**Background**

Our pilots film slow flights at night, in the open and in dry weather. They need a small camera quadcopter on 3.5 inch propellers that shows live video and its own satellite position. A small drone workshop will build 50 a year by hand. It is a middle-priced product.

**Goals**

- Cruise for 9 minutes at a mean draw of 60 W, on the pack named below.
- Total thrust of at least three times the take-off weight, to catch a fast descent.
- Camera tilt set by hand, from level to at least 30° up, and held in flight.
- Propellers and camera replaceable in the field with hand tools.

**Constraints**

- Take-off mass under 250 g with the pack, the limit of the lightest drone class.
- No more than 225 mm each way over the turning propellers, to fit the pilots' cases.
- A hard, flat landing puts 500 N on the pack. Nothing hard may touch its cells.
- Pack: four-cell lithium, 14.8 V, 750 mAh, about 85 g, 31 x 27 mm in section, with an XT30 connector.
- Camera: the night camera our pilots use, 19 mm wide, 12 g, with M2 threads in its sides. Its separate processing box is 33 x 33 x 7 mm with M2 holes on a 25.5 mm square.
- Boards on both common hole patterns, 25.5 mm and 20 mm square with M2 screws, must fit.
- The workshop can't print rubbery or fibre-filled plastics, and the volume pays for no moulds.

---

**What 250 g and 500 N ask for**

At 250 g the craft weighs 2.45 N, so each rotor carries 0.61 N in hover and must reach 1.84 N for three times the weight. The pack holds 14.8 V x 0.75 Ah = 11.1 Wh. Nine minutes at 60 W takes 9 Wh, which leaves a fifth in hand. A 500 N landing decelerates the craft at 500 / 0.25 = 2,000 m/s². I use that figure for everything mounted on it.

**Room between the propellers**

Discs that almost touch would need a motor diagonal of only 126 mm. The camera then has nowhere to go: it is 19 mm wide and sits at blade height. Raising it above the blades means taller posts and more mass. At the other end, the 225 mm limit allows a 192 mm diagonal, but each arm grows by 16 mm and bends about 2.4 times as far.

I choose 160 mm. The motors stand 113.1 mm apart, the discs clear each other by 24.2 mm, and the whole measures 202 mm. The 15 mm lens looks out through that gap. At any tilt it stays at least 3.4 mm behind the front of the motor pads, so a flat wall meets the propellers and then the pads before the glass. The tightest place is at the heads of the camera's pivot screws, which the blade tips pass by about 1.5 mm.

The pack goes underneath. On top it would lie over the processing box's nuts and crowd the antennas. Underneath it takes the landing, so it lies on two 4 mm EPDM pads. The lower standoff screws have M3 button heads, which stand 1.65 mm proud, 2.35 mm short of the pack. The pads offer about 249 mm², so 500 N presses them at 2 MPa. I estimate 0.7 mm of squeeze.

**One plate for frame and arms**

Carbon plate would be stiffer for its mass, but it conducts, and twelve motor wires lie taped along the arms, where chafed wires would short through it. Glass-filled nylon, PA6-GF30, doesn't conduct and routs cleanly from stock plate. Separate bolted arms would add screws and joints, so the frame is one 5 mm piece with 5.4 mm arms. Four 4.8 mm bars tie the motors into a box.

Taken alone, an arm is a 48 mm cantilever. At 5 GPa, 3 N lifts its motor by 3 x 48³ / (3 x 5,000 x 56) = 0.4 mm. I estimate that the arms ring near 105 Hz, well below hover speed at about 300 turns a second.

Six pockets and eight grooves, 3.5 mm deep, take 4.8 cm³ out of the underside, or 6.5 g. The grooves leave 1.5 mm of wall and floor. The arms' roots stay solid, because bending peaks there. The outline's inside corners are R1.8 or more, for the router.

**What the four posts carry**

Four turned aluminium standoffs, 35 mm long, carry a 3 mm top plate of the same nylon. From below come the flight board on its own screws, the video transmitter 23 mm above the frame's underside, and the processing box, screwed up under the roof.

The camera, transmitter, receiver and satellite module need brackets. Screwed to the plates, each would want its own holes and screws. Instead they have slit rings, reamed to 4.9 mm, that spring onto the 5.0 mm posts and hold by about 0.6 N for each millimetre of height. These shapes are sintered in PA12: no mould, and curved windows cost nothing. It is harder than a rubbery print and will crack sooner in a crash.

The camera turns on two M2 screws that squeeze it between two cheeks. Its centre of mass lies about 4 mm ahead of the pivot, so its weight asks for 0.5 mN·m. I expect some 20 mN·m of friction. A 500 N landing asks for nearly 100, so the camera nods down to its level stop and is set again by hand.

**Thrust, current and heat**

The propellers sit directly on 1404 outrunner motors wound for 3,500 rpm/V. I expect 2.5 N each at 36,000 rpm. Three times the weight needs about 30,900 rpm. A 2,000 rpm/V winding would stop at 29,600 even unloaded at 14.8 V, so it is out.

At half the ideal efficiency, hover takes about 4 mN·m and full throttle about 17. The motor gives 2.7 mN·m/A: 16 lasting at 6 A, 19 at the 7 A to which its controller holds it, 27 at its own 10 A peak. Full throttle is therefore for bursts. Two small ball bearings guide each shaft, and a clip and washer pass the thrust into the lower one.

One board carries the flight controller and four motor controllers. At 7 A through two 3.6 milliohm transistors, each motor costs 0.35 W, so with switching losses I allow 2 W in all. Four soft thermal pads lead this into a 1 mm aluminium plate under the board. A second, grooved plate covers the top. Both rely on air from the propellers.

The motor wires are 26 AWG. The battery lead is 18 AWG, tied through the frame so that a tug on the plug doesn't reach the solder. The antenna's coax drops through its own socket: the throat is 3.8 mm, the plug 3.5 mm.

**Building and mending it**

Stack screws, standoffs, pads, strap and motors go on the frame first. The board is built up aside with its sinks and grommets. The battery lead is soldered in from below before the board goes down on its screws; the motor wires follow and are taped. Then the satellite tray, the camera with the transmitter, and the receiver slide down the posts. The roof goes on with its box, followed by the antennas and propellers.

A propeller comes off with two screws. The camera comes out forwards after two screws and one plug. Four M3 screws free the antenna bracket and the roof; the box's two leads must then be unplugged to take the roof away.

**Against the brief**

- Mass under 250 g: to be tested. I planned for 155 g dry, which makes 240 g with the pack. My tally of pieces, wires and solder comes nearer 163 g, or 248 g, so each craft is weighed with its pack. The pack's own spread can use up those 2 g, so the eight M3 screws must become titanium, nearly 3 g lighter.
- Width 225 mm: met, 202 mm.
- Nine minutes at 60 W: the energy suffices on paper, but takes 81% of the pack, where 80% is usual; the draw is to be tested.
- Three times the weight: 10 N / 2.45 N = 4.1 by estimate, to be tested.
- Tilt to 30°: not shown. The stops are 35° apart, yet the camera's rear upper corners touch the cheeks' sleeves at about 32°. At 30° they clear them by 0.1 mm, less than sintering's usual error, so the sleeves need a flat there. The camera's hold is to be tested.
- 500 N landing: 4 - 1.65 - 0.7 leaves 1.65 mm over the screw heads by estimate, to be tested. Cap heads, 3 mm high, would leave only 0.3 mm, and a steel head that dents a cell can set the pack alight. Towards the ground this is not met: only the strap covers the cells, so a rubber guard against stones must be added.
- Live video and position: camera, transmitter and satellite module are fitted; range and reception are to be tested.
- Field repair: met for propellers and camera.
- Hole patterns: met, both are drilled in frame and top plate.
- Pack, camera and box: met. 140 of the strap's 180 mm go round the pack, the cheeks stand 19 mm apart and the box hangs by its 25.5 mm holes.
- 50 a year without moulds: met. Price: not costed.

Left to themselves, all motors speeding up together would draw 40 A for moments, above the plug's 30 A peak. There is no fuse. An overheated plug or a blocked motor could start a fire, so each motor controller holds its motor to 7 A, 28 A for all four, and switches it off when it is blocked; the craft speeds up more slowly for it. No craft may leave the workshop without this limit.

Two weak spots stay open. Standing still with the motors off, the electronics have no cooling air, so the transmitter must idle at low power. The transmitter's rear ring holds 4.2 N and a 500 N landing asks for about 5, so it may slip down and need pushing back. It must reach 2.4 mm lower, onto the tray's ring.

design.py (build123d, millimetres) builds the pieces and their assembly, and ends with product, the parts list, where each made piece names the folder of its shop programs. Its other words: bodies: what moves as one, the first standing still; joins: how the copies of a body hold; joints: a tree, each at 0 in the pose drawn; holds_by: the pair that keeps a setting, or hand, or load; stops: copies that meet at the end of a range; cables: drawn only; order: each copy with the way it comes from, and how far; show: about six seconds of the product at work; yearly: how many are made in a year; spec: the ratings, loads, sizes and flows of such a product; drives: what moves each axis; tools: tool points with their payload; balances: it walks, flies, swims or balances. Part 1 of 2:

FILE: design.py
"""3.5 inch FPV quadcopter with a one-piece box frame. The nose points to -x, the left side to -y."""
import math

from build123d import *


# Heights of the airframe count from the frame's underside, which the folded strap and the pack's pads lift off the table.
LIFT = 4

# Main frame
FRAME_T = 5
DIAGONAL = 160
MOTOR_XY = DIAGONAL / 2 * math.cos(math.radians(45))
ARM_W, ARM_ANGLE = 5.4, 48
WAIST_Y, WAIST_R, ARM_ROOT_R = 20.7, 40, 10
NOSE_X, TAIL_X, EAR_R = -28.3, 27, 4.2
BAR_W, BAR_OUT = 4.8, 58
PAD_LOBE_R = 2.9
MOTOR_PCD, CLIP_RELIEF_D = 9, 3.2  # 1404 motor foot, 4 x M2 on 9 mm
STACK, MINI_STACK = 25.5, 20  # the two standard board patterns
M2_CLEAR, M3_CLEAR = 2.3, 3.3  # in printed pieces
M2_DRILL, M3_DRILL = 2.2, 3.2  # ISO 273 fine, in the two plates: the most face under heads and standoffs
CORNER_R = 1.8  # inside corners of the outline
HEAD_BORE_D, HEAD_BORE_H = 4, 2  # the M2 heads lie flush in the underside
STRAP_SLOT_L, STRAP_SLOT_W, STRAP_SLOT_Y = 17, 2.3, 6.4
TIE_X, TIE_Y, TIE_W, TIE_T, TIE_PLAY = 23.8, -3.6, 2.5, 1, 0.2  # cable tie that takes the pull off the battery pads
TIE_SLOT_L, TIE_GROOVE_W, NARROW_W = 3.4, 3.2, 1.6
POCKET_L, POCKET_W, POCKET_PITCH, POCKET_H = 15, 7.4, 13, 3.5  # pockets and grooves in the underside keep the craft under 250 g
CROSS_POCKET_L, CROSS_POCKET_W, CROSS_POCKET_XS = 14, 5, (-24, -12.5, 12.5)  # beside the pack's pads
BAR_GROOVE_L, BAR_GROOVE_W = 97, 1.8
ARM_GROOVE_AT, ARM_GROOVE_L, ARM_GROOVE_W = 14, 16, 2.4  # only near the motors: the arms' roots stay solid

# The flight pack lies on two rubber pads, 2.35 mm clear of the standoff screws' button heads; a 500 N landing squeezes them 0.7 mm
PACK_PAD_X, PACK_PAD_L, PACK_PAD_W, PACK_PAD_T = 18, 22, 6, 4

# Standoffs, and the rings that grip them
POST_D, POST_L, POST_CHAMFER = 5, 35, 0.1  # the diameter holds over the knurl
POST_THREAD_L, POST_DRILL_L, POST_PLAIN_L = 8, 18, 1.5  # the two core holes meet, so the standoff is a tube
FRONT_X, FRONT_Y, REAR_X, REAR_Y = -24, 11.5, 28, 11
RING_D = 7.2
RING_BORE, RING_LEAD_IN = 4.9, 0.3  # reamed
RING_SLIT = 0.6  # on the inboard side: a ring springs open by 0.4% of strain and holds 0.6 N for each mm of its height
SPACER_BORE = 5.3

# Top plate: one side from nose to tail, as x, y, corner radius
TOP_Z, TOP_T, TOP_HOLE_D = FRAME_T + POST_L, 3, 19.5
TOP_SIDE = [(-13.2, 7.2, 4.5), (-25.5, 7.2, 2), (-27.6, 10.5, 2), (-26.5, 15, 2.5), (-21, 15, 2), (-17.2, 10.4, 2.5),
            (-14.8, 15.5, 2.5), (-9, 15.5, 3), (-6, 12.7, 4), (6, 12.7, 4), (9, 15.5, 3), (14.6, 15.5, 2.5),
            (18, 11.2, 3.5), (23.5, 15, 4), (31.8, 15, 3.5), (31.8, 7.2, 3.5), (13.4, 7.2, 3.5)]

# Camera and its cheeks; the cheek's curves are x, z about the pivot
PIVOT_X, PIVOT_Z, TILT = -40, 21, 35
CAM_W, CAM_FRONT, CAM_BACK, CAM_NOSE, CAM_WALL = 19, 2, 9.6, -1.5, 1
BARREL_D, BARREL_END, LOCK_D, LOCK_L, LOCK_RIBS = 17.4, -7, 17.8, 2.6, 40
LENS_D, LENS_NECK_D, LENS_NECK_END, LENS_GROOVE_X, LENS_END = 15, 14.2, -14, -15.4, -19.3
LENS_THREAD_D, GLASS_D = 12, 10  # M12 lens
CHEEK_T, CHEEK_BEVEL, STOP_T, SLEEVE_Z0, SLEEVE_Z1 = 2.4, 0.5, 1.4, 9.4, 34.8
CHEEK_EDGE = [(14, 13.4), (9, 13.2), (5, 12), (1, 9.4), (-2, 5.5), (-3.1, 1), (-2.2, -3), (0.3, -7), (4, -9.9), (8, -11.2), (14, -11.6)]
CHEEK_WINDOWS = [[(2.1, 6.6), (3.8, 8.6), (7.5, 10), (11.2, 10.7), (12.3, 9.4), (10.4, 7.2), (7, 5), (4.4, 4), (2.7, 4.8)],
                 [(4.5, 0.1), (5.5, 0.8), (8, 1), (10.6, 1.1), (11.4, 0.4), (10.5, -0.4), (7.6, -0.8), (5.3, -0.7)],
                 [(2.3, -4.4), (3.8, -3.3), (7.5, -4.5), (10.6, -5.8), (11.3, -7.8), (9.8, -9.4), (5.6, -8.5), (2.9, -6.5)]]
BUTTON_D, BUTTON_H, CAM_SCREW_L, CAM_THREAD_L = 4.4, 1.3, 5, 3.2

# Video transmitter and its two arms
VTX_X, VTX_Y, VTX_Z = 2.1, -6, 23
VTX_HOLES, VTX_L, VTX_W, VTX_T, VTX_MARGIN = 30.5, 36, 21, 1.6, 3
SHIELD_L, SHIELD_H, SHIELD_T = 23, 2.8, 0.3
MMCX_Y, MMCX_D, MMCX_L, MMCX_NOSE_D, MMCX_NOSE_L = 1, 3.5, 7.5, 2.4, 2.4
VTX_ARM_T, VTX_ARM_R, VTX_ARM_DROP, VTX_RING_H = 2, 2.7, 1.6, 7

# Processing box
BOX_W, BOX_H, BOX_R, BOX_WALL, BOX_LID_T = 33, 7, 2.2, 0.8, 0.8
BOX_SCREW_XY, BOX_SCREW_D = 14.9, 2.6
JST_X, JST_W, JST_H, JST_L, JST_PITCH = 6.8, 5.8, 3, 4.5, 1.25
JST_PANEL_W, JST_PANEL_H, JST_PANEL_SUNK = 7.8, 5, 0.3

# Receiver holder
RX_RING_Z, RX_RING_H, RX_WEB_L = 27.5, 4.8, 3.2
RX_X0, RX_X1, RX_W, RX_H = 28, 41, 12.8, 4.2
RX_STIRRUP_X0, RX_STIRRUP_X1 = 33, 36.5
RX_STIRRUP_DROP = 2
RX_BOARD_W, RX_BOARD_H, RX_WALL, RX_PLAY = 10.6, 4.4, 0.8, 0.4  # a 10 x 10 receiver in its sleeve, with chips on both faces and a mated U.FL plug
RX_SILL_L, RX_SILL_H, RX_CATCH_W, RX_CATCH_H, RX_RAMP = 0.8, 1, 3, 0.6, 30

# Satellite tray; its own axes start at the tail end of its rim and run down the slope
TRAY_X, TRAY_Z, TRAY_SLOPE = 49.8, 2.6, 32
TRAY_L, TRAY_WALL, TRAY_H, TRAY_FLOOR, TRAY_RING_H = 20, 1.3, 4.4, 1, 8.6
GPS_W, GPS_PLAY, GPS_PATCH_T, GPS_BOARD_T, GPS_PROUD = 18, 0.4, 2, 0.8, 1
TRAY_SCREWS, TRAY_SCREW_Y, TRAY_BOSS_D, TRAY_PILOT_D = (-5.8, -14), 12.3, 4.4, 1.6
CLAMP_W, CLAMP_T, CLAMP_ARCH_Y = 4, 1.4, 9.2
CLAMP_GAP = 0.2  # under each foot, so that the screws always draw the clamp onto the patch
WAFER_D, WAFER_H, WAFER_L = 3.4, 1, 6

# Antenna mount and antennas
MOUNT_T, MOUNT_X0, MOUNT_X1, MOUNT_Y, MOUNT_SCOOP = 2, 24.2, 36, 15, 1.6
SOCKET_X, SOCKET_D, SOCKET_BORE, SOCKET_L, SOCKET_LEAN = 28.9, 6.2, 4.4, 15.6, 15
SOCKET_BLEND_W, SOCKET_BLEND_H = 10, 4
SOCKET_THROAT, SOCKET_STEP = 3.8, 4  # the throat passes the MMCX plug, and the step above it seats the antenna's grip
KEEL_L, KEEL_W, KEEL_H = 7, 13.8, 2  # doubles the plate under the socket, within the top plate's notch
COAX_D, STEM_L, CAP_LEAN, CAP_D, CAP_L, CAP_NECK_D, CAP_NECK_L = 2.5, 15.8, 23, 13.8, 15.4, 4, 2.5
DIPOLE_X, DIPOLE_Z, DIPOLE_L, DIPOLE_D, DIPOLE_HUB_D, DIPOLE_HUB_L, DIPOLE_TEE_L = 34.9, 4.4, 54, 1.6, 4.4, 26, 5
TUBE_D, TUBE_Y0, TUBE_Y1 = 6.6, 7, 15.6
TUBE_SLIT = 1.4  # lets the dipole's coax pass and the stiff tubes spring
GRIP_D, GRIP_BORE, GRIP_L = 4.7, 2.55, 9  # rubber sleeve, bonded to the antenna's stem and pushed into the socket

# Flight board
BOARD_W, BOARD_T, BOARD_Z, BOARD_HOLE_D = 33, 1.6, 10.4, 3.1
GROMMET_D, GROMMET_UP = 4.8, 1.8
PAD_EDGE, PHASE_PITCH, SIDE_PAD_X = 15.1, 2.9, -1.8
BATTERY_HOLE_D, MOTOR_HOLE_D = 2.3, 1.2
BATTERY_PADS = {"minus": (14.3, -7.4), "plus": (14.3, -3)}
PHASE_PADS = {"front left": [(-PAD_EDGE, -PHASE_PITCH * (k + 0.5)) for k in range(3)], "front right": [(-PAD_EDGE, PHASE_PITCH * (k + 0.5)) for k in range(3)],
              "rear left": [(SIDE_PAD_X - PHASE_PITCH * k, -PAD_EDGE) for k in range(3)], "rear right": [(SIDE_PAD_X - PHASE_PITCH * k, PAD_EDGE) for k in range(3)]}
PORT_PITCH, PORT_X, PORT_Y = 1.3, 11.1, 15.2
PORTS = {"camera": [(1 + PORT_PITCH * k, PORT_Y) for k in range(3)], "transmitter": [(5.3 + PORT_PITCH * k, PORT_Y) for k in range(4)],
         "satellite": [(PORT_X, -1.6 + PORT_PITCH * k) for k in range(4)], "receiver": [(PORT_X, 4.4 + PORT_PITCH * k) for k in range(4)]}
USB_X, USB_W, USB_H, USB_L, USB_PROUD = 5.4, 8.94, 3.26, 7.35, 0.5  # USB-C receptacle
RADIO_X, RADIO_Y, RADIO_W, RADIO_L = -11.1, -2.5, 5, 12
ELCO_D, ELCO_L, ELCO_PITCH, ELCO_LEAD_D = 8, 11.5, 3.5, 0.6
ELCO_PAD_X, ELCO_X, ELCO_Y, ELCO_Z = 15, 16.6, 3.2, 3  # the bead of silicone that beds the can against the board's edge is left out
SINK_X0, SINK_X1, SINK_Y, SINK_R = -8.2, 9.8, 13.6, 1.7
SINK_T, SINK_GAP_UP, SINK_GAP_DOWN = 1.6, 1.9, 1.2
SINK_GROOVE_W, SINK_GROOVE_H, SINK_GROOVE_PITCH = 1.2, 0.6, 2.2
SINK_FANS = [(SINK_X0 - 1, -2, 1, 2.9, 3), (SINK_X1 + 1, 2.5, -1, 2.6, 2)]  # grooves that sweep out to the front and rear edge: centre x, y, side, first radius, count
SINK_POSTS, SINK_POST_D = [(1.8, -6.5), (2.6, 11.6)], 3.2
SINK_SCREW_CLEAR, SINK_BORE_D, SINK_BORE_H = 1.9, 3.3, 0.2
LOW_SINK_X0, LOW_SINK_X1, LOW_SINK_Y, LOW_SINK_CORNER, LOW_SINK_T = -14, 5.5, 14, 9.8, 1
GAP_PAD_L, GAP_PAD_W, GAP_PAD_T = 8.4, 4.8, 0.5  # the 0.85 mm transistors squeeze it by 30%

# Motor, 1404: heights from its foot
FOOT_T, FOOT_LOBE_D, FOOT_HUB_D, SEAT_D, TUBE_OD = 2.4, 3.8, 7.4, 6.4, 5.2
STATOR_D, STATOR_H, STATOR_Z, TEETH, TOOTH_W, YOKE_D, TIP_T, SLOT_GAP = 14, 4, 5.2, 9, 1.3, 6.8, 0.6, 1.1
COIL_R0, COIL_R1, COIL_T = 3.6, 6.1, 0.6
BELL_D, BELL_Z, FLUX_H, FLUX_T, RIM_H, MOTOR_H = 18.2, 5, 5, 0.7, 0.7, 12
BELL_HUB_D, SPOKES, SPOKE_W, SPOKE_T = 8.6, 10, 0.9, 0.8
MAGNETS, MAGNET_ARC, AIR_GAP = 12, 24, 0.2
SHAFT_D, SHAFT_PROUD, GROOVE_D = 1.5, 4, 1.1
BEARING_D, BEARING_H, BEARING_Z = 4, 2, 1  # 681X, 1.5 x 4 x 2
SHIM_T, CLIP_T = 0.2, 0.25

# Propeller, 3.5 x 2 x 3; the blade's rows are radius, chord, thickness, sweep forward, height
PROP_D, PROP_PITCH, HUB_D, HUB_H, PROP_HOLES, BLADE_PHASE, ROOT_ANGLE = 88.9, 50.8, 10.4, 5, 5, 22, 36
PROP_SCREW_L = 7  # 2 mm in the bell, 0.8 mm clear of the stator
BLADE = [(4, 5.6, 1.4, 0, 2.4), (8, 8, 1.2, 0, 2.8), (13, 10.3, 1.1, 0, 2.9), (19, 10.5, 1, 0, 3), (27, 9.1, 0.9, 0, 3),
         (35, 7.4, 0.8, 0, 3), (42, 5.8, 0.65, 0, 3), (PROP_D / 2 - 0.1, 4.2, 0.55, -0.6, 2.9)]
# Rotors: name, side in x, side in y, hand (+1 anticlockwise from above), angle at rest
ROTORS = [("front left", -1, -1, 1, 174), ("rear left", 1, -1, -1, 179), ("rear right", 1, 1, 1, 271), ("front right", -1, 1, -1, 147)]

# Wires, tape, strap and battery plug
WIRE_D, LEAD_D, SIGNAL_D = 1.2, 2.4, 0.8
TAPE_AT, TAPE_L, TAPE_T = 19, 15, 0.2
STRAP_X, STRAP_W, STRAP_T, STRAP_FOLD_Y = 2.4, 12, 1.3, 22.5
STRAP_TAIL_L, STRAP_TAIL_Y, STRAP_TAIL_ANGLE = 32, -3.5, -135
STRAP_LAP = 40  # 180 long in all: 140 round a 31 x 27 pack, and this lap
XT_W, XT_H, XT_L, XT_WALL, XT_DEPTH, XT_BEVEL, XT_PITCH, XT_PIN_D = 10.2, 5.2, 10, 0.6, 6.2, 1.6, 5, 2  # XT30
CUP_D, CUP_L, SHRINK_L, SHRINK_T = 3, 3, 6.5, 0.3
XT_X, XT_Y, XT_YAW, XT_ROLL = 72.6, -46.3, -66, -40

UP = (Align.CENTER, Align.CENTER, Align.MIN)
DOWN = (Align.CENTER, Align.CENTER, Align.MAX)
POSTS = [(FRONT_X, -FRONT_Y), (FRONT_X, FRONT_Y), (REAR_X, -REAR_Y), (REAR_X, REAR_Y)]
CORNERS = [(-1, -1), (1, -1), (1, 1), (-1, 1)]
STACK_HOLES = [(sx * STACK / 2, sy * STACK / 2) for sx, sy in CORNERS]
MINI_STACK_HOLES = [(sx * MINI_STACK / 2, sy * MINI_STACK / 2) for sx, sy in CORNERS]
MOTOR_CENTRES = [(sx * MOTOR_XY, sy * MOTOR_XY) for sx, sy in CORNERS]
MOTOR_HOLES = [(x + u * MOTOR_PCD / 2, y + v * MOTOR_PCD / 2) for x, y in MOTOR_CENTRES for u, v in ((1, 0), (0, 1), (-1, 0), (0, -1))]
TIE_SLOTS = [(TIE_X, TIE_Y + s * (LEAD_D + TIE_T / 2)) for s in (-1, 1)]
POCKETS = [(0, k * POCKET_PITCH) for k in (-1, 0, 1)]
TRAY = Pos(TRAY_X - REAR_X, 0, TRAY_Z - FRAME_T) * Rot(0, TRAY_SLOPE, 0)


def sin(degrees):
    return math.sin(math.radians(degrees))


def cos(degrees):
    return math.cos(math.radians(degrees))


def outline(corners):
    """A face through corners (x, y, radius)."""
    with BuildSketch(mode=Mode.PRIVATE) as face:
        with BuildLine():
            Polyline([c[:2] for c in corners], close=True)
        make_face()
        for x, y, r in corners:
            if r:
                fillet(face.vertices().sort_by_distance((x, y, 0))[0], r)
    shape = face.sketch.face()
    return shape if shape.normal_at().Z > 0 else -shape


def turned(points):
    """A solid of revolution about z through points (radius, z)."""
    with BuildPart(mode=Mode.PRIVATE) as body:
        with BuildSketch(Plane.XZ) as section:
            Polygon(*points, align=None)
        revolve(section.sketch, Axis.Z)
    return body.part


def arm_x(y, edge):
    """x of the rear arm's edge at y: -1 toward the waist, +1 toward the tail, 0 its centre line."""
    return MOTOR_XY - (MOTOR_XY - y) * cos(ARM_ANGLE) / sin(ARM_ANGLE) + edge * ARM_W / 2 / sin(ARM_ANGLE)


def arm_root_y(x):
    """y at which an arm's edge meets the nose or tail wall."""
    return MOTOR_XY - (arm_x(MOTOR_XY, 1) - abs(x)) * sin(ARM_ANGLE) / cos(ARM_ANGLE)


def arm_grooves():
    """The middle of each arm's groove, with x along the arm."""
    y = MOTOR_XY - ARM_GROOVE_AT * sin(ARM_ANGLE)
    return [Pos(sx * arm_x(y, 0), sy * y) * Rot(0, 0, sx * sy * ARM_ANGLE) for sx, sy in CORNERS]


# ---------------------------------------------------------------- airframe

def frame_plan():
    """Centre, arms, bars and motor pads, without their holes."""
    side = [(TAIL_X, arm_root_y(TAIL_X), ARM_ROOT_R), (arm_x(MOTOR_XY, 1), MOTOR_XY, 0), (arm_x(MOTOR_XY, -1), MOTOR_XY, 0),
            (arm_x(WAIST_Y, -1), WAIST_Y, WAIST_R), (-arm_x(WAIST_Y, -1), WAIST_Y, WAIST_R),
            (-arm_x(MOTOR_XY, -1), MOTOR_XY, 0), (-arm_x(MOTOR_XY, 1), MOTOR_XY, 0), (NOSE_X, arm_root_y(NOSE_X), ARM_ROOT_R)]
    with BuildSketch(mode=Mode.PRIVATE) as pad:  # two lobes, closed to a bumper on the outer quarter
        with BuildLine(mode=Mode.PRIVATE) as bumper:
            CenterArc((0, 0), MOTOR_PCD / 2, 0, 90)
        SlotArc(bumper.wire(), 2 * PAD_LOBE_R)
        Circle(MOTOR_PCD / 2 - 1)
        with PolarLocations(MOTOR_PCD / 2, 2, start_angle=180, angular_range=180):
            Circle(PAD_LOBE_R)
    with BuildSketch(mode=Mode.PRIVATE) as plan:
        Rectangle(2 * BAR_OUT, 2 * BAR_OUT)
        Rectangle(2 * (BAR_OUT - BAR_W), 2 * (BAR_OUT - BAR_W), mode=Mode.SUBTRACT)
        add(outline(side + [(x, -y, r) for x, y, r in reversed(side)]))
        with PolarLocations(DIAGONAL / 2, 4, start_angle=45):
            add(pad.sketch, rotation=-45)
        with Locations(POSTS):
            Circle(EAR_R)
        offset(amount=CORNER_R)  # out and back rounds every inside corner
        offset(amount=-CORNER_R)
    return plan.sketch


def make_main_frame():
    with BuildPart() as frame:
        extrude(frame_plan(), FRAME_T)
        with Locations(POSTS):
            Hole(M3_DRILL / 2)
        with Locations(MOTOR_CENTRES):
            Hole(CLIP_RELIEF_D / 2)
        with Locations(MOTOR_HOLES + STACK_HOLES + MINI_STACK_HOLES):
            Hole(M2_DRILL / 2)
        with Locations(MOTOR_HOLES + STACK_HOLES):
            Cylinder(HEAD_BORE_D / 2, HEAD_BORE_H, align=UP, mode=Mode.SUBTRACT)
        with BuildSketch():  # slots for the strap and the tie
            with GridLocations(0, 2 * STRAP_SLOT_Y, 1, 2):
                SlotOverall(STRAP_SLOT_L, STRAP_SLOT_W)
            with Locations(TIE_SLOTS):
                SlotOverall(TIE_SLOT_L, NARROW_W)
        extrude(amount=FRAME_T, mode=Mode.SUBTRACT)
        with BuildSketch():  # a groove sinks the tie
            SlotCenterPoint((TIE_X, TIE_Y), TIE_SLOTS[0], TIE_GROOVE_W)
        extrude(amount=TIE_T + TIE_PLAY, mode=Mode.SUBTRACT)
        with BuildSketch():
            with Locations(POCKETS):
                RectangleRounded(POCKET_L, POCKET_W, CORNER_R)
            with Locations([(x, 0) for x in CROSS_POCKET_XS]):
                RectangleRounded(CROSS_POCKET_W, CROSS_POCKET_L, CORNER_R)
            with PolarLocations(BAR_OUT - BAR_W / 2, 4):
                SlotOverall(BAR_GROOVE_L, BAR_GROOVE_W, rotation=90)
            with Locations(arm_grooves()):
                SlotOverall(ARM_GROOVE_L, ARM_GROOVE_W)
        extrude(amount=POCKET_H, mode=Mode.SUBTRACT)
    return frame.part


def top_plan():
    return outline(TOP_SIDE + [(x, -y, r) for x, y, r in reversed(TOP_SIDE)])


def make_top_plate():
    with BuildPart() as plate:
        extrude(top_plan(), TOP_T)
        Hole(TOP_HOLE_D / 2)
        with Locations(POSTS):
            Hole(M3_DRILL / 2)
        with Locations(STACK_HOLES + MINI_STACK_HOLES):
            Hole(M2_DRILL / 2)
    return plate.part


def make_pack_pad():
    """Self-adhesive rubber, 70 Shore A"""
    with BuildPart() as pad:
        with BuildSketch():
            SlotOverall(PACK_PAD_L, PACK_PAD_W, rotation=90)
        extrude(amount=PACK_PAD_T)
    return pad.part


def make_standoff():
    """The diamond knurl is rolled on and its crests are skimmed back to size; it is not drawn"""
    with BuildPart() as post:
        Cylinder(POST_D / 2, POST_L, align=UP)
        chamfer(post.edges().filter_by(GeomType.CIRCLE), POST_CHAMFER)
        tapped = turned([(0, 0), (1.5, 0), (1.5, POST_THREAD_L), (1.25, POST_THREAD_L), (1.25, POST_DRILL_L), (0, POST_DRILL_L + 1.25 / math.tan(math.radians(59)))])  # M3
        with Locations(Location(), Pos(0, 0, POST_L) * Rot(180, 0, 0)):
            add(tapped, mode=Mode.SUBTRACT)
    return post.part


# ---------------------------------------------------------------- blue prints

def ring_bore(z, length, slit_angle):
    """The bore of a ring on a standoff, from z upward, with a lead-in at each end and the slit."""
    half = [(0, 0), (RING_BORE / 2 + RING_LEAD_IN, 0), (RING_BORE / 2, RING_LEAD_IN)]
    with BuildPart(mode=Mode.PRIVATE) as bore:
        add(turned([(r, z + h) for r, h in half] + [(r, z + length - h) for r, h in reversed(half)]))
        with Locations(Pos(0, 0, z) * Rot(0, 0, slit_angle)):
            Box(RING_D / 2 + 0.1, RING_SLIT, length, align=(Align.MIN, Align.CENTER, Align.MIN))
    return bore.part


def vtx_arm_plan(hole, root_r):
    """A tapered arm from a standoff at the origin to one of the transmitter's screws."""
    reach, heading = math.hypot(*hole), math.degrees(math.atan2(hole[1], hole[0]))
    with BuildSketch(mode=Mode.PRIVATE) as plan:
        Polygon((0, -root_r), (reach, -VTX_ARM_R), (reach, VTX_ARM_R), (0, root_r), align=None, rotation=heading)
        with Locations(hole):
            Circle(VTX_ARM_R)
            Circle(M2_CLEAR / 2, mode=Mode.SUBTRACT)
    return plan.sketch


def cheek(side):
    """Sleeve and windowed plate. The origin lies on the standoff's axis, at the pivot's height."""
    inner = side * (CAM_W / 2 - FRONT_Y)
    face = Plane.XZ.offset(-inner).shift_origin((PIVOT_X - FRONT_X, inner, 0))
    with BuildPart(mode=Mode.PRIVATE) as part:
        with BuildSketch(face):
            with BuildLine():
                Spline(CHEEK_EDGE)
                Polyline(CHEEK_EDGE[0], (FRONT_X - PIVOT_X, CHEEK_EDGE[0][1]), (FRONT_X - PIVOT_X, CHEEK_EDGE[-1][1]), CHEEK_EDGE[-1])
            make_face()
            for window in CHEEK_WINDOWS:
                with BuildLine():
                    Spline(window, periodic=True)
                make_face(mode=Mode.SUBTRACT)
            Circle(M2_CLEAR / 2, mode=Mode.SUBTRACT)
        extrude(amount=CHEEK_T, dir=(0, side, 0))
        chamfer(part.faces().sort_by(Axis((0, 0, 0), (0, side, 0)))[-1].edges().filter_by(GeomType.BSPLINE), CHEEK_BEVEL)
        with BuildSketch(face):  # the camera's back meets this shoulder level and at full tilt
            apex = -CAM_BACK * math.tan(math.radians(TILT / 2))
            far = FRONT_X - PIVOT_X - 1
            Polygon((CAM_BACK, apex), (CAM_BACK, apex - 2), (far, apex - 2), (far, apex + 5 * cos(TILT)), (CAM_BACK + 5 * sin(TILT), apex + 5 * cos(TILT)), align=None)
        extrude(amount=STOP_T, dir=(0, -side, 0))
        with Locations((0, 0, SLEEVE_Z0 - PIVOT_Z)):
            Cylinder(RING_D / 2, SLEEVE_Z1 - SLEEVE_Z0, align=UP)
    return part.part


def make_right_cheek():
    with BuildPart() as part:
        add(cheek(1))
        add(ring_bore(SLEEVE_Z0 - PIVOT_Z, SLEEVE_Z1 - SLEEVE_Z0, -90), mode=Mode.SUBTRACT)
    return part.part


def make_left_cheek():
    hole = (VTX_X - VTX_HOLES / 2 - FRONT_X, VTX_Y + FRONT_Y)
    top, knee, end = VTX_Z - PIVOT_Z, hole[0] - VTX_ARM_R - 0.2, hole[0] + VTX_ARM_R + 1
    ridge = [(-RING_D, top - VTX_ARM_DROP), (2, top - VTX_ARM_DROP), (knee, top), (end, top)]
    with BuildPart() as part:
        extrude(vtx_arm_plan(hole, 2.8), POST_L, both=True)  # the transmitter's front arm, which rises to its seat
        with BuildSketch(Plane.XZ):
            Polygon(*[(x, z - VTX_ARM_T) for x, z in ridge], *reversed(ridge), align=None)
        extrude(amount=POST_L, both=True, mode=Mode.INTERSECT)
        add(cheek(-1))
        add(ring_bore(SLEEVE_Z0 - PIVOT_Z, SLEEVE_Z1 - SLEEVE_Z0, 90), mode=Mode.SUBTRACT)
    return part.part


def make_cheek_spacer():
    with BuildPart() as ring:
        Cylinder(RING_D / 2, SLEEVE_Z0 - FRAME_T, align=UP)
        Hole(SPACER_BORE / 2)
    return ring.part


def make_transmitter_arm():
    with BuildPart() as arm:
        extrude(vtx_arm_plan((VTX_X + VTX_HOLES / 2 - REAR_X, VTX_Y + REAR_Y), 2.8), VTX_ARM_T, dir=(0, 0, -1))
        Cylinder(RING_D / 2, VTX_RING_H, align=DOWN)
        add(ring_bore(-VTX_RING_H, VTX_RING_H, 75), mode=Mode.SUBTRACT)
    return arm.part


def make_receiver_holder():
    """A hood with a stirrup under it. The origin lies midway between the rear standoffs, under the rings."""
    x0, x1, roof = RX_X0 - REAR_X, RX_X1 - REAR_X, RX_H - RX_WALL
    with BuildPart() as holder:
        with Locations((x0, 0, 0)):
            Box(x1 - x0, RX_W, RX_H, align=(Align.MIN, Align.CENTER, Align.MIN))
        with Locations((RX_STIRRUP_X0 - REAR_X, 0, 0)):
            Box(RX_STIRRUP_X1 - RX_STIRRUP_X0, RX_W, RX_STIRRUP_DROP, align=(Align.MIN, Align.CENTER, Align.MAX))
        Box(RX_WEB_L, 2 * REAR_Y, RX_H, align=(Align.MIN, Align.CENTER, Align.MIN))
        for side in (-1, 1):
            with Locations((0, side * REAR_Y, 0)):
                Cylinder(RING_D / 2, RX_RING_H, align=UP)
                add(ring_bore(0, RX_RING_H, -side * 125), mode=Mode.SUBTRACT)
        with BuildSketch(Plane.YZ):
            with Locations((0, roof)):
                Rectangle(RX_BOARD_W + RX_PLAY, roof + RX_STIRRUP_DROP - RX_WALL, align=(Align.CENTER, Align.MAX))
        extrude(amount=x1, both=True, mode=Mode.SUBTRACT)
        with Locations((x0, 0, roof)):  # the receiver stops at a sill, behind a barb on the springy roof
            Box(RX_SILL_L, RX_W, RX_SILL_H, align=(Align.MIN, Align.CENTER, Align.MAX))
        with BuildSketch(Plane.XZ):
            tip = x1 - RX_CATCH_H * cos(RX_RAMP) / sin(RX_RAMP)
            Polygon((tip - RX_CATCH_H / 3, roof), (tip, roof - RX_CATCH_H), (x1, roof), align=None)
        extrude(amount=RX_CATCH_W / 2, both=True)
    return holder.part


def make_satellite_tray():
    """The origin lies midway between the rear standoffs, on the frame."""
    room = GPS_W + GPS_PLAY
    half = room / 2 + TRAY_WALL
    with BuildPart() as tray:
        with BuildSketch(Plane(TRAY)):
            Rectangle(TRAY_L, 2 * half, align=(Align.MAX, Align.CENTER))
            with Locations([(x, s * TRAY_SCREW_Y) for x in TRAY_SCREWS for s in (-1, 1)]):
                Circle(TRAY_BOSS_D / 2)
            with Locations([(x, 0) for x in TRAY_SCREWS]):
                Rectangle(TRAY_BOSS_D, 2 * TRAY_SCREW_Y)
        extrude(amount=-TRAY_H)
        head = [(TRAY * Pos(x, 0, z)).position for x, z in ((-TRAY_L + 2, -TRAY_H), (-TRAY_L + 2, 0), (-TRAY_L, 0))]
        for side in (-1, 1):  # webs from the tray's sides to the rings
            with BuildSketch(Plane.XZ.offset(side * room / 2)):
                Polygon((0, 0.6), (head[0].X - 1, 0.6), *[(p.X, p.Z) for p in head], (0, head[2].Z), align=None)
            extrude(amount=side * 2.4)
        for side in (-1, 1):
            with Locations((0, side * REAR_Y, 0)):
                Cylinder(RING_D / 2, TRAY_RING_H, align=UP)
                add(ring_bore(0, TRAY_RING_H, -side * 125), mode=Mode.SUBTRACT)
        with BuildSketch(Plane(TRAY).offset(1)):
            with Locations((-TRAY_WALL, 0)):
                Rectangle(TRAY_L, room, align=(Align.MAX, Align.CENTER))
        extrude(amount=TRAY_FLOOR - TRAY_H - 1, mode=Mode.SUBTRACT)
        with BuildSketch(Plane(TRAY)):
            with Locations([(x, s * TRAY_SCREW_Y) for x in TRAY_SCREWS for s in (-1, 1)]):
                Circle(TRAY_PILOT_D / 2)
        extrude(amount=-TRAY_H, mode=Mode.SUBTRACT)
    return tray.part


def make_tray_clamp():
    """A strip that steps up over the patch antenna."""
    foot_y, end_y = TRAY_SCREW_Y - CLAMP_W / 2 + 0.2, TRAY_SCREW_Y + CLAMP_W / 2
    under = [(-end_y, CLAMP_GAP), (-foot_y, CLAMP_GAP), (-CLAMP_ARCH_Y, GPS_PROUD), (CLAMP_ARCH_Y, GPS_PROUD), (foot_y, CLAMP_GAP), (end_y, CLAMP_GAP)]
    with BuildPart() as clamp:
        with BuildSketch(Plane.YZ):
            Polygon(*under, *[(y, z + CLAMP_T) for y, z in reversed(under)], align=None)
        extrude(amount=CLAMP_W / 2, both=True)
        fillet(clamp.edges().filter_by(Axis.Z), 1.5)
        with GridLocations(0, 2 * TRAY_SCREW_Y, 1, 2):
            Hole(M2_CLEAR / 2)
    return clamp.part


def make_antenna_mount():
    """The origin lies midway between the rear standoffs, on the top plate."""
    x0, x1, tube_x = MOUNT_X0 - REAR_X, MOUNT_X1 - REAR_X, DIPOLE_X - REAR_X
    socket = Pos(SOCKET_X - REAR_X, 0, MOUNT_T) * Rot(0, SOCKET_LEAN, 0)
    side = [(tube_x - 1, TUBE_Y0, 0), (x1, TUBE_Y0, 0), (x1, MOUNT_Y, 0), (x0, MOUNT_Y, 1.8), (x0, REAR_Y - 3, 6), (x0 + MOUNT_SCOOP, 3, 6)]
    plan, foot = outline(side + [(x, -y, r) for x, y, r in reversed(side)]), MOUNT_T + KEEL_H + 1
    with BuildPart() as mount:
        extrude(plan, KEEL_H, dir=(0, 0, -1))
        Box(KEEL_L, KEEL_W, KEEL_H, align=DOWN, mode=Mode.INTERSECT)
        extrude(plan, MOUNT_T)
        with Locations(socket * Pos(0, 0, -foot)):
            Cylinder(SOCKET_D / 2, SOCKET_L + foot, align=UP)
        split(bisect_by=Plane.XY.offset(-KEEL_H))
        for z, wide in ((-1, SOCKET_BLEND_W), (SOCKET_BLEND_H, SOCKET_D - 0.4)):  # the socket's root spreads sideways
            with BuildSketch(Plane(socket).offset(z)):
                Ellipse(SOCKET_D / 2 - 0.6, wide / 2)
        loft()
        for s in (-1, 1):
            with BuildSketch(Plane.XZ.offset(s * TUBE_Y0)):
                with Locations((tube_x, DIPOLE_Z)):
                    Circle(TUBE_D / 2)
                Polygon((tube_x - 1.8, 0), (tube_x + 2, 0), (tube_x + TUBE_D / 2 - 0.1, DIPOLE_Z), (tube_x - 1.8, DIPOLE_Z), align=None)
            extrude(amount=s * (TUBE_Y1 - TUBE_Y0))
        with Locations(Pos(tube_x, 0, DIPOLE_Z) * Rot(90, 0, 0)):
            Cylinder(DIPOLE_HUB_D / 2 - 0.05, 2 * TUBE_Y1, mode=Mode.SUBTRACT)
        with Locations([(tube_x, s * (TUBE_Y0 + TUBE_Y1) / 2, DIPOLE_Z) for s in (-1, 1)]):
            Box(TUBE_D, TUBE_Y1 - TUBE_Y0, TUBE_SLIT, align=(Align.MAX, Align.CENTER, Align.MIN), mode=Mode.SUBTRACT)
        with Locations(socket):
            throat, bore = SOCKET_THROAT / 2, SOCKET_BORE / 2
            add(turned([(0, -foot), (throat + 0.6, -foot), (throat, -MOUNT_T), (throat, SOCKET_STEP), (bore, SOCKET_STEP), (bore, SOCKET_L - 0.5), (bore + 0.2, SOCKET_L), (0, SOCKET_L)]), mode=Mode.SUBTRACT)
        with GridLocations(0, 2 * REAR_Y, 1, 2):
            Hole(M3_CLEAR / 2)
    return mount.part


# ---------------------------------------------------------------- flight board

def make_flight_board():
    with BuildPart() as board:
        with BuildSketch():
            RectangleRounded(BOARD_W, BOARD_W, (BOARD_W - STACK) / 2)
            with Locations(STACK_HOLES):
                Circle(BOARD_HOLE_D / 2, mode=Mode.SUBTRACT)
            with Locations(SINK_POSTS):
                Circle(0.9, mode=Mode.SUBTRACT)
            with Locations([(ELCO_PAD_X, ELCO_Y + s * ELCO_PITCH / 2) for s in (-1, 1)]):
                Circle(ELCO_LEAD_D / 2 + 0.1, mode=Mode.SUBTRACT)
            with Locations(list(BATTERY_PADS.values())):
                Circle(BATTERY_HOLE_D / 2, mode=Mode.SUBTRACT)
            with Locations([pad for pads in PHASE_PADS.values() for pad in pads]):
                Circle(MOTOR_HOLE_D / 2, mode=Mode.SUBTRACT)
        extrude(amount=BOARD_T)
    return board.part


def upper_sink_plan():
    """Corners (x, y, radius), anticlockwise; the notch clears the USB socket."""
    notch_x, notch_y = USB_X - USB_W / 2 - 0.7, USB_L + 0.7 - USB_PROUD - BOARD_W / 2
    return [(SINK_X0, -SINK_Y, 0.8), (notch_x, -SINK_Y, 0.8), (notch_x, notch_y, SINK_R), (SINK_X1, notch_y, SINK_R), (SINK_X1, SINK_Y, SINK_R), (SINK_X0, SINK_Y, 0.8)]


def lower_sink_plan():
    """Corners (x, y, radius), anticlockwise; the notches clear the grommets."""
    c = LOW_SINK_CORNER
    return [(LOW_SINK_X0, -c, 0.8), (-c, -c, SINK_R), (-c, -LOW_SINK_Y, 0.8), (LOW_SINK_X1, -LOW_SINK_Y, 0.8), (LOW_SINK_X1, LOW_SINK_Y, 0.8), (-c, LOW_SINK_Y, 0.8), (-c, c, SINK_R), (LOW_SINK_X0, c, 0.8)]


def sink_grooves():
    """Each groove's centre line: its start outside a side edge, the start of its quarter turn, its end and its radius."""
    return [((x + side * r, -side * (SINK_Y + 1)), (x + side * r, y), (x, y + side * r), r)
            for x, y, side, first, count in SINK_FANS for r in (first + k * SINK_GROOVE_PITCH for k in range(count))]


def make_upper_heat_sink():
    """The origin lies on the board's top face."""
    with BuildPart() as sink:
        with BuildSketch(Plane.XY.offset(SINK_GAP_UP)):
            add(outline(upper_sink_plan()))
        extrude(amount=SINK_T)
        with BuildSketch(Plane.XY.offset(SINK_GAP_UP + SINK_T)):
            for start, turn, end, r in sink_grooves():
                with BuildLine(mode=Mode.PRIVATE) as groove:
                    Line(start, turn)
                    RadiusArc(turn, end, -r)
                SlotArc(groove.wire(), SINK_GROOVE_W)
        extrude(amount=-SINK_GROOVE_H, mode=Mode.SUBTRACT)
        with Locations(SINK_POSTS):
            Cylinder(SINK_POST_D / 2, SINK_GAP_UP, align=UP)
            Hole(0.8)  # M1.6
    return sink.part


def make_lower_heat_sink():
    """The origin lies on the board's underside."""
    with BuildPart() as sink:
        with BuildSketch(Plane.XY.offset(-SINK_GAP_DOWN)):
            add(outline(lower_sink_plan()))
        extrude(amount=-LOW_SINK_T)
        with Locations(SINK_POSTS):
            Cylinder(SINK_POST_D / 2, SINK_GAP_DOWN, align=DOWN)
            Hole(SINK_SCREW_CLEAR / 2)
        with Locations([(x, y, -SINK_GAP_DOWN - LOW_SINK_T) for x, y in SINK_POSTS]):
            Cylinder(SINK_BORE_D / 2, SINK_BORE_H, align=UP, mode=Mode.SUBTRACT)
    return sink.part


def thermal_pad_plan():
    """Corners (x, y, radius) of the pad for one motor's six transistors."""
    return [(sx * GAP_PAD_L / 2, sy * GAP_PAD_W / 2, 0.5) for sx, sy in CORNERS]


def make_thermal_pad():
    """Soft thermal sheet between the power transistors and the lower heat sink"""
    with BuildPart() as pad:
        extrude(outline(thermal_pad_plan()), GAP_PAD_T)
    return pad.part


def make_grommet():
    """The origin lies at the board's underside."""
    low, high, r = FRAME_T + NUT[2][1] - BOARD_Z, BOARD_T + GROMMET_UP, GROMMET_D / 2
    with BuildPart() as grommet:
        add(turned([(1, low), (r, low), (r, 0), (BOARD_HOLE_D / 2, 0), (BOARD_HOLE_D / 2, BOARD_T), (r, BOARD_T), (r, high), (1, high)]))
        rims = grommet.edges().filter_by(GeomType.CIRCLE).filter_by(lambda e: e.radius > r - 0.1).sort_by(Axis.Z)
        fillet([rims[0], rims[-1]], 0.4)
    return grommet.part


def make_usb_socket():
    """USB-C receptacle: the mouth's lower edge at the origin, facing -y."""
    mouth = Plane.XZ.shift_origin((0, 0, USB_H / 2))
    with BuildPart() as socket:
        with BuildSketch(mouth):
            RectangleRounded(USB_W, USB_H, 1.4)
        extrude(amount=-USB_L)
        with BuildSketch(mouth):
            RectangleRounded(8.34, 2.56, 1.1)
        extrude(amount=-6.2, mode=Mode.SUBTRACT)
        with Locations((0, 1, USB_H / 2)):
            Box(6.69, 5.3, 0.7, align=(Align.CENTER, Align.MIN, Align.CENTER))
    return socket.part


def make_radio_module():
    """Bluetooth module for setting up, with its meander antenna."""
    with BuildPart() as module:
        Box(RADIO_W, RADIO_L, 0.8, align=UP)
        with Locations((0, 3, 0.8)):
            Box(4, 4, 0.8, align=UP)
        with BuildSketch(Plane.XY.offset(0.8)):
            for k in range(6):
                with Locations((0, -5.2 + k)):
                    Rectangle(3, 0.4)
                with Locations((1.3 * (-1) ** k, -4.7 + k)):
                    Rectangle(0.4, 1)
        extrude(amount=0.05)
    return module.part


def make_capacitor():
    """Lies along x with its leads bent down; the origin lies on the board, between them."""
    x0 = ELCO_X - ELCO_PAD_X
    with BuildPart() as can:
        with Locations(Pos(x0, 0, ELCO_Z) * Rot(0, 90, 0)):
            Cylinder(ELCO_D / 2, ELCO_L, align=UP)
        fillet(can.edges().filter_by(GeomType.CIRCLE), 0.5)
        for y in (-ELCO_PITCH / 2, ELCO_PITCH / 2):
            with BuildLine() as lead:
                FilletPolyline((0, y, -BOARD_T - 0.5), (0, y, ELCO_Z), (x0 + 0.5, y, ELCO_Z), radius=1)
            with BuildSketch(Plane(lead.line @ 0, z_dir=lead.line % 0)):
                Circle(ELCO_LEAD_D / 2)
            sweep(path=lead.line)
    return can.part


# ---------------------------------------------------------------- motor (bought as a unit) and propellers

def make_motor_base():
    top = STATOR_Z + STATOR_H
    with BuildPart() as base:
        with BuildSketch():
            Circle(FOOT_HUB_D / 2)
            for angle in (0, 90):
                SlotCenterToCenter(MOTOR_PCD, FOOT_LOBE_D, rotation=angle)
            with PolarLocations(MOTOR_PCD / 2, 4):
                Circle(1, mode=Mode.SUBTRACT)  # M2
        extrude(amount=FOOT_T)
        Cylinder(SEAT_D / 2, STATOR_Z, align=UP)
        Cylinder(TUBE_OD / 2, top, align=UP)
        r, low, high = BEARING_D / 2, BEARING_Z + BEARING_H, top - BEARING_H
        add(turned([(0, 0), (r + 0.2, 0), (r + 0.2, BEARING_Z - 0.2), (r, BEARING_Z), (r, low), (r - 0.3, low), (r - 0.3, high), (r, high), (r, top), (0, top)]), mode=Mode.SUBTRACT)
    return base.part


def make_stator_stack():
    with BuildPart() as stack:
        with BuildSketch():
            Circle(STATOR_D / 2)
            Circle(STATOR_D / 2 - TIP_T, mode=Mode.SUBTRACT)
            with PolarLocations(STATOR_D / 2, TEETH, start_angle=180 / TEETH):
                Rectangle(4 * TIP_T, SLOT_GAP, mode=Mode.SUBTRACT)
            with PolarLocations(0, TEETH):
                Rectangle(STATOR_D / 2 - TIP_T / 2, TOOTH_W, align=(Align.MIN, Align.CENTER))
            Circle(YOKE_D / 2)
            Circle(TUBE_OD / 2, mode=Mode.SUBTRACT)
        extrude(amount=STATOR_H)
    return stack.part


def make_stator_winding():
    """Nine coils, which thicken outward, and the crossovers that link them underneath."""
    with BuildPart() as coil:
        for r, wide in ((COIL_R0, COIL_T), (COIL_R1, 2 * COIL_T)):
            with BuildSketch(Plane.YZ.offset(r)):
                RectangleRounded(TOOTH_W + 2 * wide, STATOR_H + 2 * COIL_T + 0.4, wide + 0.2)
        loft()
        Box(2 * STATOR_D, TOOTH_W, STATOR_H, mode=Mode.SUBTRACT)
    with BuildPart() as winding:
        with Locations((0, 0, STATOR_H / 2)):
            with PolarLocations(0, TEETH):
                add(coil.part)
        add(turned([(COIL_R0 + 0.3, -1.2), (COIL_R0 + 1.1, -1.2), (COIL_R0 + 1.1, -0.5), (COIL_R0 + 0.3, -0.5)]))
    return winding.part


def make_bearing_outer_ring():
    r = BEARING_D / 2
    with BuildPart() as ring:
        add(turned([(1.1, 0.05), (r - 0.3, 0.05), (r - 0.3, 0), (r, 0), (r, BEARING_H), (r - 0.3, BEARING_H), (r - 0.3, BEARING_H - 0.05), (1.1, BEARING_H - 0.05)]))
    return ring.part


def make_bearing_inner_ring():
    with BuildPart() as ring:
        Cylinder(1.08, BEARING_H, align=UP)
        Hole(SHAFT_D / 2)
    return ring.part


def make_motor_bell():
    """The spoked top. Like the other rotor parts it is drawn about the motor's foot."""
    r, inside, seat = BELL_D / 2, BELL_D / 2 - FLUX_T, BELL_Z + FLUX_H
    hub, rim, boss = BELL_HUB_D / 2, seat + RIM_H, STATOR_Z + STATOR_H
    with BuildPart() as bell:
        add(turned([(SHAFT_D / 2, boss), (1.05, boss), (1.5, seat), (COIL_R0 - 0.2, seat), (COIL_R0 - 0.2, MOTOR_H - 1.4), (hub, MOTOR_H - 1.4),
                    (inside - 0.6, rim + 0.3 - SPOKE_T), (inside - 0.6, seat - 0.4), (inside, seat - 0.4), (inside, seat), (r, seat), (r, rim - 0.3),
                    (r - 0.5, rim + 0.2), (inside - 1.5, MOTOR_H - 0.6), (hub, MOTOR_H), (SHAFT_D / 2, MOTOR_H)]))
        with BuildSketch() as windows:
            Circle(inside - 0.3)
            Circle(hub + 0.3, mode=Mode.SUBTRACT)
            with PolarLocations(0, SPOKES):
                Rectangle(r, SPOKE_W, align=(Align.MIN, Align.CENTER), mode=Mode.SUBTRACT)
            fillet(windows.vertices(), 0.5)
        extrude(amount=MOTOR_H, mode=Mode.SUBTRACT)
        with GridLocations(PROP_HOLES, 0, 2, 1):
            Hole(1)  # M2
    return bell.part


def make_flux_ring():
    with BuildPart() as ring:
        with Locations((0, 0, BELL_Z)):
            Cylinder(BELL_D / 2, FLUX_H, align=UP)
        Hole(BELL_D / 2 - FLUX_T)
    return ring.part


def make_rotor_magnets():
    """Twelve arc magnets and their bed of adhesive, as one piece"""
    outside = BELL_D / 2 - FLUX_T
    with BuildPart() as magnets:
        with BuildSketch(Plane.XY.offset(STATOR_Z)):
            Circle(outside - 0.2)
            Circle(STATOR_D / 2 + AIR_GAP, mode=Mode.SUBTRACT)
            with PolarLocations(STATOR_D / 2, MAGNETS):
                Rectangle(4, outside * math.radians(360 / MAGNETS - MAGNET_ARC), mode=Mode.SUBTRACT)
            add(Circle(outside, mode=Mode.PRIVATE) - Circle(outside - 0.2, mode=Mode.PRIVATE))
        extrude(amount=STATOR_H)
    return magnets.part


def make_motor_shaft():
    r, groove, top = SHAFT_D / 2, BEARING_Z - SHIM_T, MOTOR_H + SHAFT_PROUD
    with BuildPart() as shaft:
        add(turned([(0, 0.1), (r - 0.1, 0.1), (r, 0.2), (r, groove - CLIP_T), (GROOVE_D / 2, groove - CLIP_T), (GROOVE_D / 2, groove), (r, groove), (r, top - 0.3), (r - 0.3, top), (0, top)]))
    return shaft.part


def make_shaft_washer():
    with BuildPart() as washer:
        Cylinder(1.05, SHIM_T, align=DOWN)
        Hole(SHAFT_D / 2 + 0.02)
    return washer.part


def make_shaft_clip():
    with BuildPart() as clip:
        Cylinder(1.5, CLIP_T, align=DOWN)
        Hole(GROOVE_D / 2)
        Box(3, GROOVE_D - 0.2, 1, align=(Align.MIN, Align.CENTER, Align.CENTER), mode=Mode.SUBTRACT)
    return clip.part


def blade_section(radius, chord, thick, sweep_ahead, height, hand):
    """A cambered section at the geometric pitch, for a blade along +x."""
    angle = min(math.degrees(math.atan(PROP_PITCH / (2 * math.pi * radius))), ROOT_ANGLE)

    def at(along, above):
        return (radius, hand * (sweep_ahead + along * chord * cos(angle) - above * sin(angle)), height + along * chord * sin(angle) + above * cos(angle))

    camber = 0.035 * chord
    stations = [(0.5, 0, 0.3), (0.38, 0.5, 0.8), (0.15, 1, 1), (-0.2, 0.8, 0.75), (-0.5, 0, 0.35)]  # place, share of camber, share of thickness
    upper, lower = ([at(s, c * camber + face * t * thick / 2) for s, c, t in stations] for face in (1, -1))
    return Face(Wire([Edge.make_spline([Vector(p) for p in upper]), Edge.make_line(upper[-1], lower[-1]),
                      Edge.make_spline([Vector(p) for p in lower[::-1]]), Edge.make_line(lower[0], upper[0])]))


def propeller(hand):
    with BuildPart() as blade:
        loft([blade_section(*row, hand) for row in BLADE])
    with BuildPart() as prop:
        Cylinder(HUB_D / 2, HUB_H, align=UP)
        with PolarLocations(0, 3, start_angle=hand * BLADE_PHASE):
            add(blade.part)
        Hole(SHAFT_D / 2)  # T-mount: 1.5 mm shaft, two M2 screws 5 mm apart
        with GridLocations(PROP_HOLES, 0, 2, 1):
            Hole(1.05)
    return prop.part


def make_propeller_ccw():
    return propeller(1)


def make_propeller_cw():
    return propeller(-1)

# ---------------------------------------------------------------- camera, box, radios (bought)

def make_camera_case():
    """The origin is the pivot; the lens looks along -x."""
    with BuildPart() as case:
        with BuildSketch(Plane.YZ.offset(CAM_FRONT)):
            RectangleRounded(CAM_W, CAM_W, 0.5)
        extrude(amount=CAM_BACK - CAM_FRONT)
        with BuildSketch(Plane.YZ.offset(CAM_FRONT)):
            RectangleRounded(CAM_W, CAM_W, 0.5)
        with BuildSketch(Plane.YZ.offset(CAM_NOSE)):
            RectangleRounded(BARREL_D + 0.2, BARREL_D + 0.2, BARREL_D / 2 - 0.5)
        loft()
        with BuildSketch(Plane.YZ.offset(CAM_NOSE)):
            Circle(BARREL_D / 2)
        extrude(amount=BARREL_END - CAM_NOSE)
        Cylinder(2.6, CAM_W, rotation=(90, 0, 0))  # pivot bosses
        with BuildSketch(Plane.YZ.offset(CAM_FRONT + CAM_WALL)):  # room for the sensor board
            Rectangle(CAM_W - 2 * CAM_WALL, CAM_W - 2 * CAM_WALL)
        extrude(amount=CAM_BACK - CAM_FRONT - 2 * CAM_WALL, mode=Mode.SUBTRACT)
        with BuildSketch(Plane.YZ.offset(BARREL_END)):
            Circle(LENS_THREAD_D / 2)
        extrude(amount=CAM_FRONT + CAM_WALL - BARREL_END, mode=Mode.SUBTRACT)
        for side in (-1, 1):
            with Locations(Pos(0, side * CAM_W / 2, 0) * Rot(-side * 90, 0, 0)):
                Hole(1, CAM_THREAD_L)  # M2
        with Locations((CAM_BACK, 0, 5)):
            Box(2 * CAM_WALL, JST_W, JST_H, mode=Mode.SUBTRACT)  # socket opening
    return case.part


def make_camera_sensor_board():
    with BuildPart() as board:
        with BuildSketch(Plane.YZ.offset(CAM_FRONT + CAM_WALL + 1.5)):
            Rectangle(CAM_W - 2 * CAM_WALL, CAM_W - 2 * CAM_WALL)
        extrude(amount=1)
        with Locations((CAM_FRONT + CAM_WALL + 1, 0, 0)):
            Box(1, 9, 7)  # sensor
        with Locations((CAM_BACK, 0, 5)):
            Box(CAM_BACK - CAM_FRONT - CAM_WALL - 2.5, JST_W, JST_H, align=(Align.MAX, Align.CENTER, Align.CENTER))
    return board.part


def make_lens_barrel():
    lock_end, r = BARREL_END - LOCK_L, LENS_D / 2
    profile = [(GLASS_D / 2, 1), (LENS_THREAD_D / 2, 1), (LENS_THREAD_D / 2, BARREL_END), (LOCK_D / 2, BARREL_END), (LOCK_D / 2, lock_end), (LENS_NECK_D / 2 + 0.6, lock_end),
               (LENS_NECK_D / 2, lock_end - 1), (LENS_NECK_D / 2, LENS_NECK_END), (r, LENS_NECK_END), (r, LENS_GROOVE_X + 0.2), (r - 0.4, LENS_GROOVE_X + 0.2),
               (r - 0.4, LENS_GROOVE_X - 0.2), (r, LENS_GROOVE_X - 0.2), (r, LENS_END + 0.4), (r - 0.4, LENS_END), (r - 1.2, LENS_END), (GLASS_D / 2, LENS_END + 1.2)]
    with BuildPart() as lens:
        add(turned(profile), rotation=(0, 90, 0))
        with BuildSketch(Plane.YZ.offset(lock_end)):  # ribs of the lock ring
            with PolarLocations(LOCK_D / 2, LOCK_RIBS):
                Rectangle(0.7, 0.55)
        extrude(amount=LOCK_L, mode=Mode.SUBTRACT)
    return lens.part


def make_lens_glass():
    r = GLASS_D / 2 - 0.02  # room for the cement
    with BuildPart() as glass:
        with BuildSketch():
            with BuildLine():
                RadiusArc((LENS_END + 0.3, 0), (LENS_END + 1.3, r), 13)
                Polyline((LENS_END + 1.3, r), (LENS_END + 7, r), (LENS_END + 7, 0), (LENS_END + 0.3, 0))
            make_face()
        revolve(axis=Axis.X)
    return glass.part


def make_box_case():
    """The processing box's tub; the origin is the middle of its underside."""
    high = BOX_H - BOX_LID_T
    with BuildPart() as case:
        with BuildSketch():
            RectangleRounded(BOX_W, BOX_W, BOX_R)
        extrude(amount=high)
        fillet(case.edges().group_by(Axis.Z)[0], 0.4)
        extrude(box_room(BOX_WALL), high, mode=Mode.SUBTRACT)
        with Locations(STACK_HOLES):
            Hole(1.1)
        for side in (-1, 1):
            with Locations((JST_X, side * BOX_W / 2, 0)):
                Box(JST_W, 2 * JST_L, JST_H, align=UP, mode=Mode.SUBTRACT)
                Box(JST_PANEL_W, 2 * JST_PANEL_SUNK, JST_PANEL_H, align=UP, mode=Mode.SUBTRACT)
    return case.part


def box_room(z):
    """The inside of the box, less its corner pillars"""
    with BuildSketch(Plane.XY.offset(z), mode=Mode.PRIVATE) as room:
        Rectangle(BOX_W - 2 * BOX_WALL, BOX_W - 2 * BOX_WALL)
        with GridLocations(BOX_W, BOX_W, 2, 2):
            RectangleRounded(BOX_W - STACK + 4, BOX_W - STACK + 4, 2, mode=Mode.SUBTRACT)
    return room.sketch


def make_box_lid():
    """One piece with the heads of the four case screws in its corner steps"""
    with BuildPart() as lid:
        with BuildSketch():
            RectangleRounded(BOX_W, BOX_W, BOX_R)
        extrude(amount=BOX_LID_T)
        chamfer(lid.edges().group_by(Axis.Z)[-1], 0.4)
        with Locations((0, 0, 0.2)):
            with GridLocations(BOX_W, BOX_W, 2, 2):
                Cylinder(3.9, BOX_LID_T, align=UP, mode=Mode.SUBTRACT)
            with GridLocations(2 * BOX_SCREW_XY, 2 * BOX_SCREW_XY, 2, 2):
                Cylinder(BOX_SCREW_D / 2, BOX_LID_T - 0.2, align=UP)
                with Locations((0, 0, 0.2)):
                    for turn in (0, 90):
                        Box(1.6, 0.4, 1, rotation=(0, 0, turn), align=UP, mode=Mode.SUBTRACT)
        with Locations(STACK_HOLES):
            Hole(1.1)
    return lid.part


def make_box_board():
    with BuildPart() as board:
        extrude(box_room(0), 1)
        with Locations((0, 0, 1)):
            Box(13, 13, 1.2, align=UP)  # image processor
        with Locations((-7, 0, 0)):
            Box(7, 11, 1, align=DOWN)  # its memory
    return board.part


def make_box_socket():
    """Three-pin 1.25 mm socket with its plug; the face looks along -y."""
    with BuildPart() as socket:
        Box(JST_W, JST_L, JST_H, align=(Align.CENTER, Align.MIN, Align.MIN))
        with BuildSketch(Plane.XZ):
            with Locations((0, JST_H / 2)):
                with GridLocations(JST_PITCH, 0, 3, 1):
                    Rectangle(0.9, 1.2)
        extrude(amount=-1.5, mode=Mode.SUBTRACT)
    return socket.part


def make_video_transmitter():
    """The origin lies under the board, midway between its two holes."""
    with BuildPart() as vtx:
        with BuildSketch():
            with Locations((0, VTX_W / 2 - VTX_MARGIN)):
                RectangleRounded(VTX_L, VTX_W, 1.5)
            with GridLocations(VTX_HOLES, 0, 2, 1):
                Circle(1.1, mode=Mode.SUBTRACT)
        extrude(amount=VTX_T)
        with Locations((-10.6, -1.6, 0), (-8.2, -1.6, 0), (9.8, -1.6, 0)):
            Box(1.6, 2, 1.2, align=DOWN)  # capacitors
        with Locations((-3, 7, VTX_T), (5, 8, VTX_T)):
            Box(6, 6, 1, align=UP)  # transmitter chip and amplifier
        with Locations((VTX_L / 2 - 2, MMCX_Y - VTX_Y, VTX_T)):
            Box(4, 4, MMCX_D + 0.2)  # MMCX socket
        with Locations(Pos(VTX_L / 2, MMCX_Y - VTX_Y, VTX_T) * Rot(0, 90, 0)):
            Cylinder(MMCX_NOSE_D / 2 - 0.01, MMCX_NOSE_L + 0.2, align=DOWN, mode=Mode.SUBTRACT)
    return vtx.part


def make_transmitter_shield():
    with BuildPart() as can:
        Box(SHIELD_L, VTX_W - 2, SHIELD_H, align=UP)
        chamfer(can.edges().filter_by(Axis.Z), 1.5)
        offset(amount=-SHIELD_T, openings=can.faces().sort_by(Axis.Z)[0], kind=Kind.INTERSECTION)
    return can.part


def make_coax_plug():
    with BuildPart() as plug:
        r, nose = MMCX_D / 2, MMCX_NOSE_D / 2
        add(turned([(0, -MMCX_NOSE_L), (nose - 0.3, -MMCX_NOSE_L), (nose, 0.3 - MMCX_NOSE_L), (nose, 0), (r, 0), (r, 3), (r - 0.5, 3.2), (r - 0.5, 3.8), (r - 0.35, 3.8),
                    (r - 0.35, MMCX_L), (0, MMCX_L)]), rotation=(0, 90, 0))
    return plug.part


def make_video_antenna():
    """The origin is the foot of the socket, z its axis. The stiff coax leans further back above it."""
    bend = Pos(0, 0, SOCKET_L) * Rot(0, CAP_LEAN - SOCKET_LEAN, 0)
    with BuildPart() as cap:
        Cylinder(CAP_D / 2, CAP_L, align=UP)
        fillet(cap.edges().filter_by(GeomType.CIRCLE), 0.7)
        with PolarLocations(CAP_D / 2 + 0.9, 4, start_angle=28):
            with Locations((0, 0, CAP_L)):
                Cone(0.8, 2, 5, align=DOWN, mode=Mode.SUBTRACT)
        with Locations((0, 0, 1)):
            Cylinder(CAP_D / 2 - 1.8, CAP_L - 2, align=UP, mode=Mode.SUBTRACT)  # room round the element
            Cylinder(COAX_D / 2, CAP_L / 2, align=UP)
        with Locations((0, 0, CAP_L / 2)):
            Cylinder(CAP_D / 2 - 2.4, 1.6, align=UP)  # element
        Cylinder(CAP_NECK_D / 2, CAP_NECK_L, align=DOWN)
    with BuildPart() as antenna:
        with BuildLine() as stem:
            FilletPolyline((0, 0, 0), bend.position, (bend * Pos(0, 0, STEM_L - 1)).position, radius=20)
        with BuildSketch():
            Circle(COAX_D / 2)
        sweep(path=stem.line)
        with Locations(bend * Pos(0, 0, STEM_L)):
            add(cap.part)
    return antenna.part


def make_antenna_grip():
    with BuildPart() as grip:
        Cylinder(GRIP_D / 2, GRIP_L, align=UP)
        Hole(GRIP_BORE / 2)
    return grip.part


def make_receiver_dipole():
    r, hub, tee, end = DIPOLE_D / 2, DIPOLE_HUB_L / 2, DIPOLE_TEE_L / 2, DIPOLE_L / 2
    half = [(0, -end), (r - 0.3, -end), (r, -end + 0.3), (r, -hub - 1.5), (DIPOLE_HUB_D / 2, -hub),
            (DIPOLE_HUB_D / 2, -tee - 0.4), (DIPOLE_HUB_D / 2 - 0.25, -tee - 0.2), (DIPOLE_HUB_D / 2, -tee)]  # a seam on each side of the tee
    with BuildPart() as dipole:
        add(turned(half + [(x, -z) for x, z in reversed(half)]), rotation=(90, 0, 0))
    return dipole.part


def make_receiver():
    """Board, chips and plugged antenna socket in their shrink sleeve."""
    with BuildPart() as receiver:
        Box(RX_BOARD_W, RX_BOARD_W, RX_BOARD_H)
        fillet(receiver.edges().filter_by(Axis.X), 0.6)
    return receiver.part
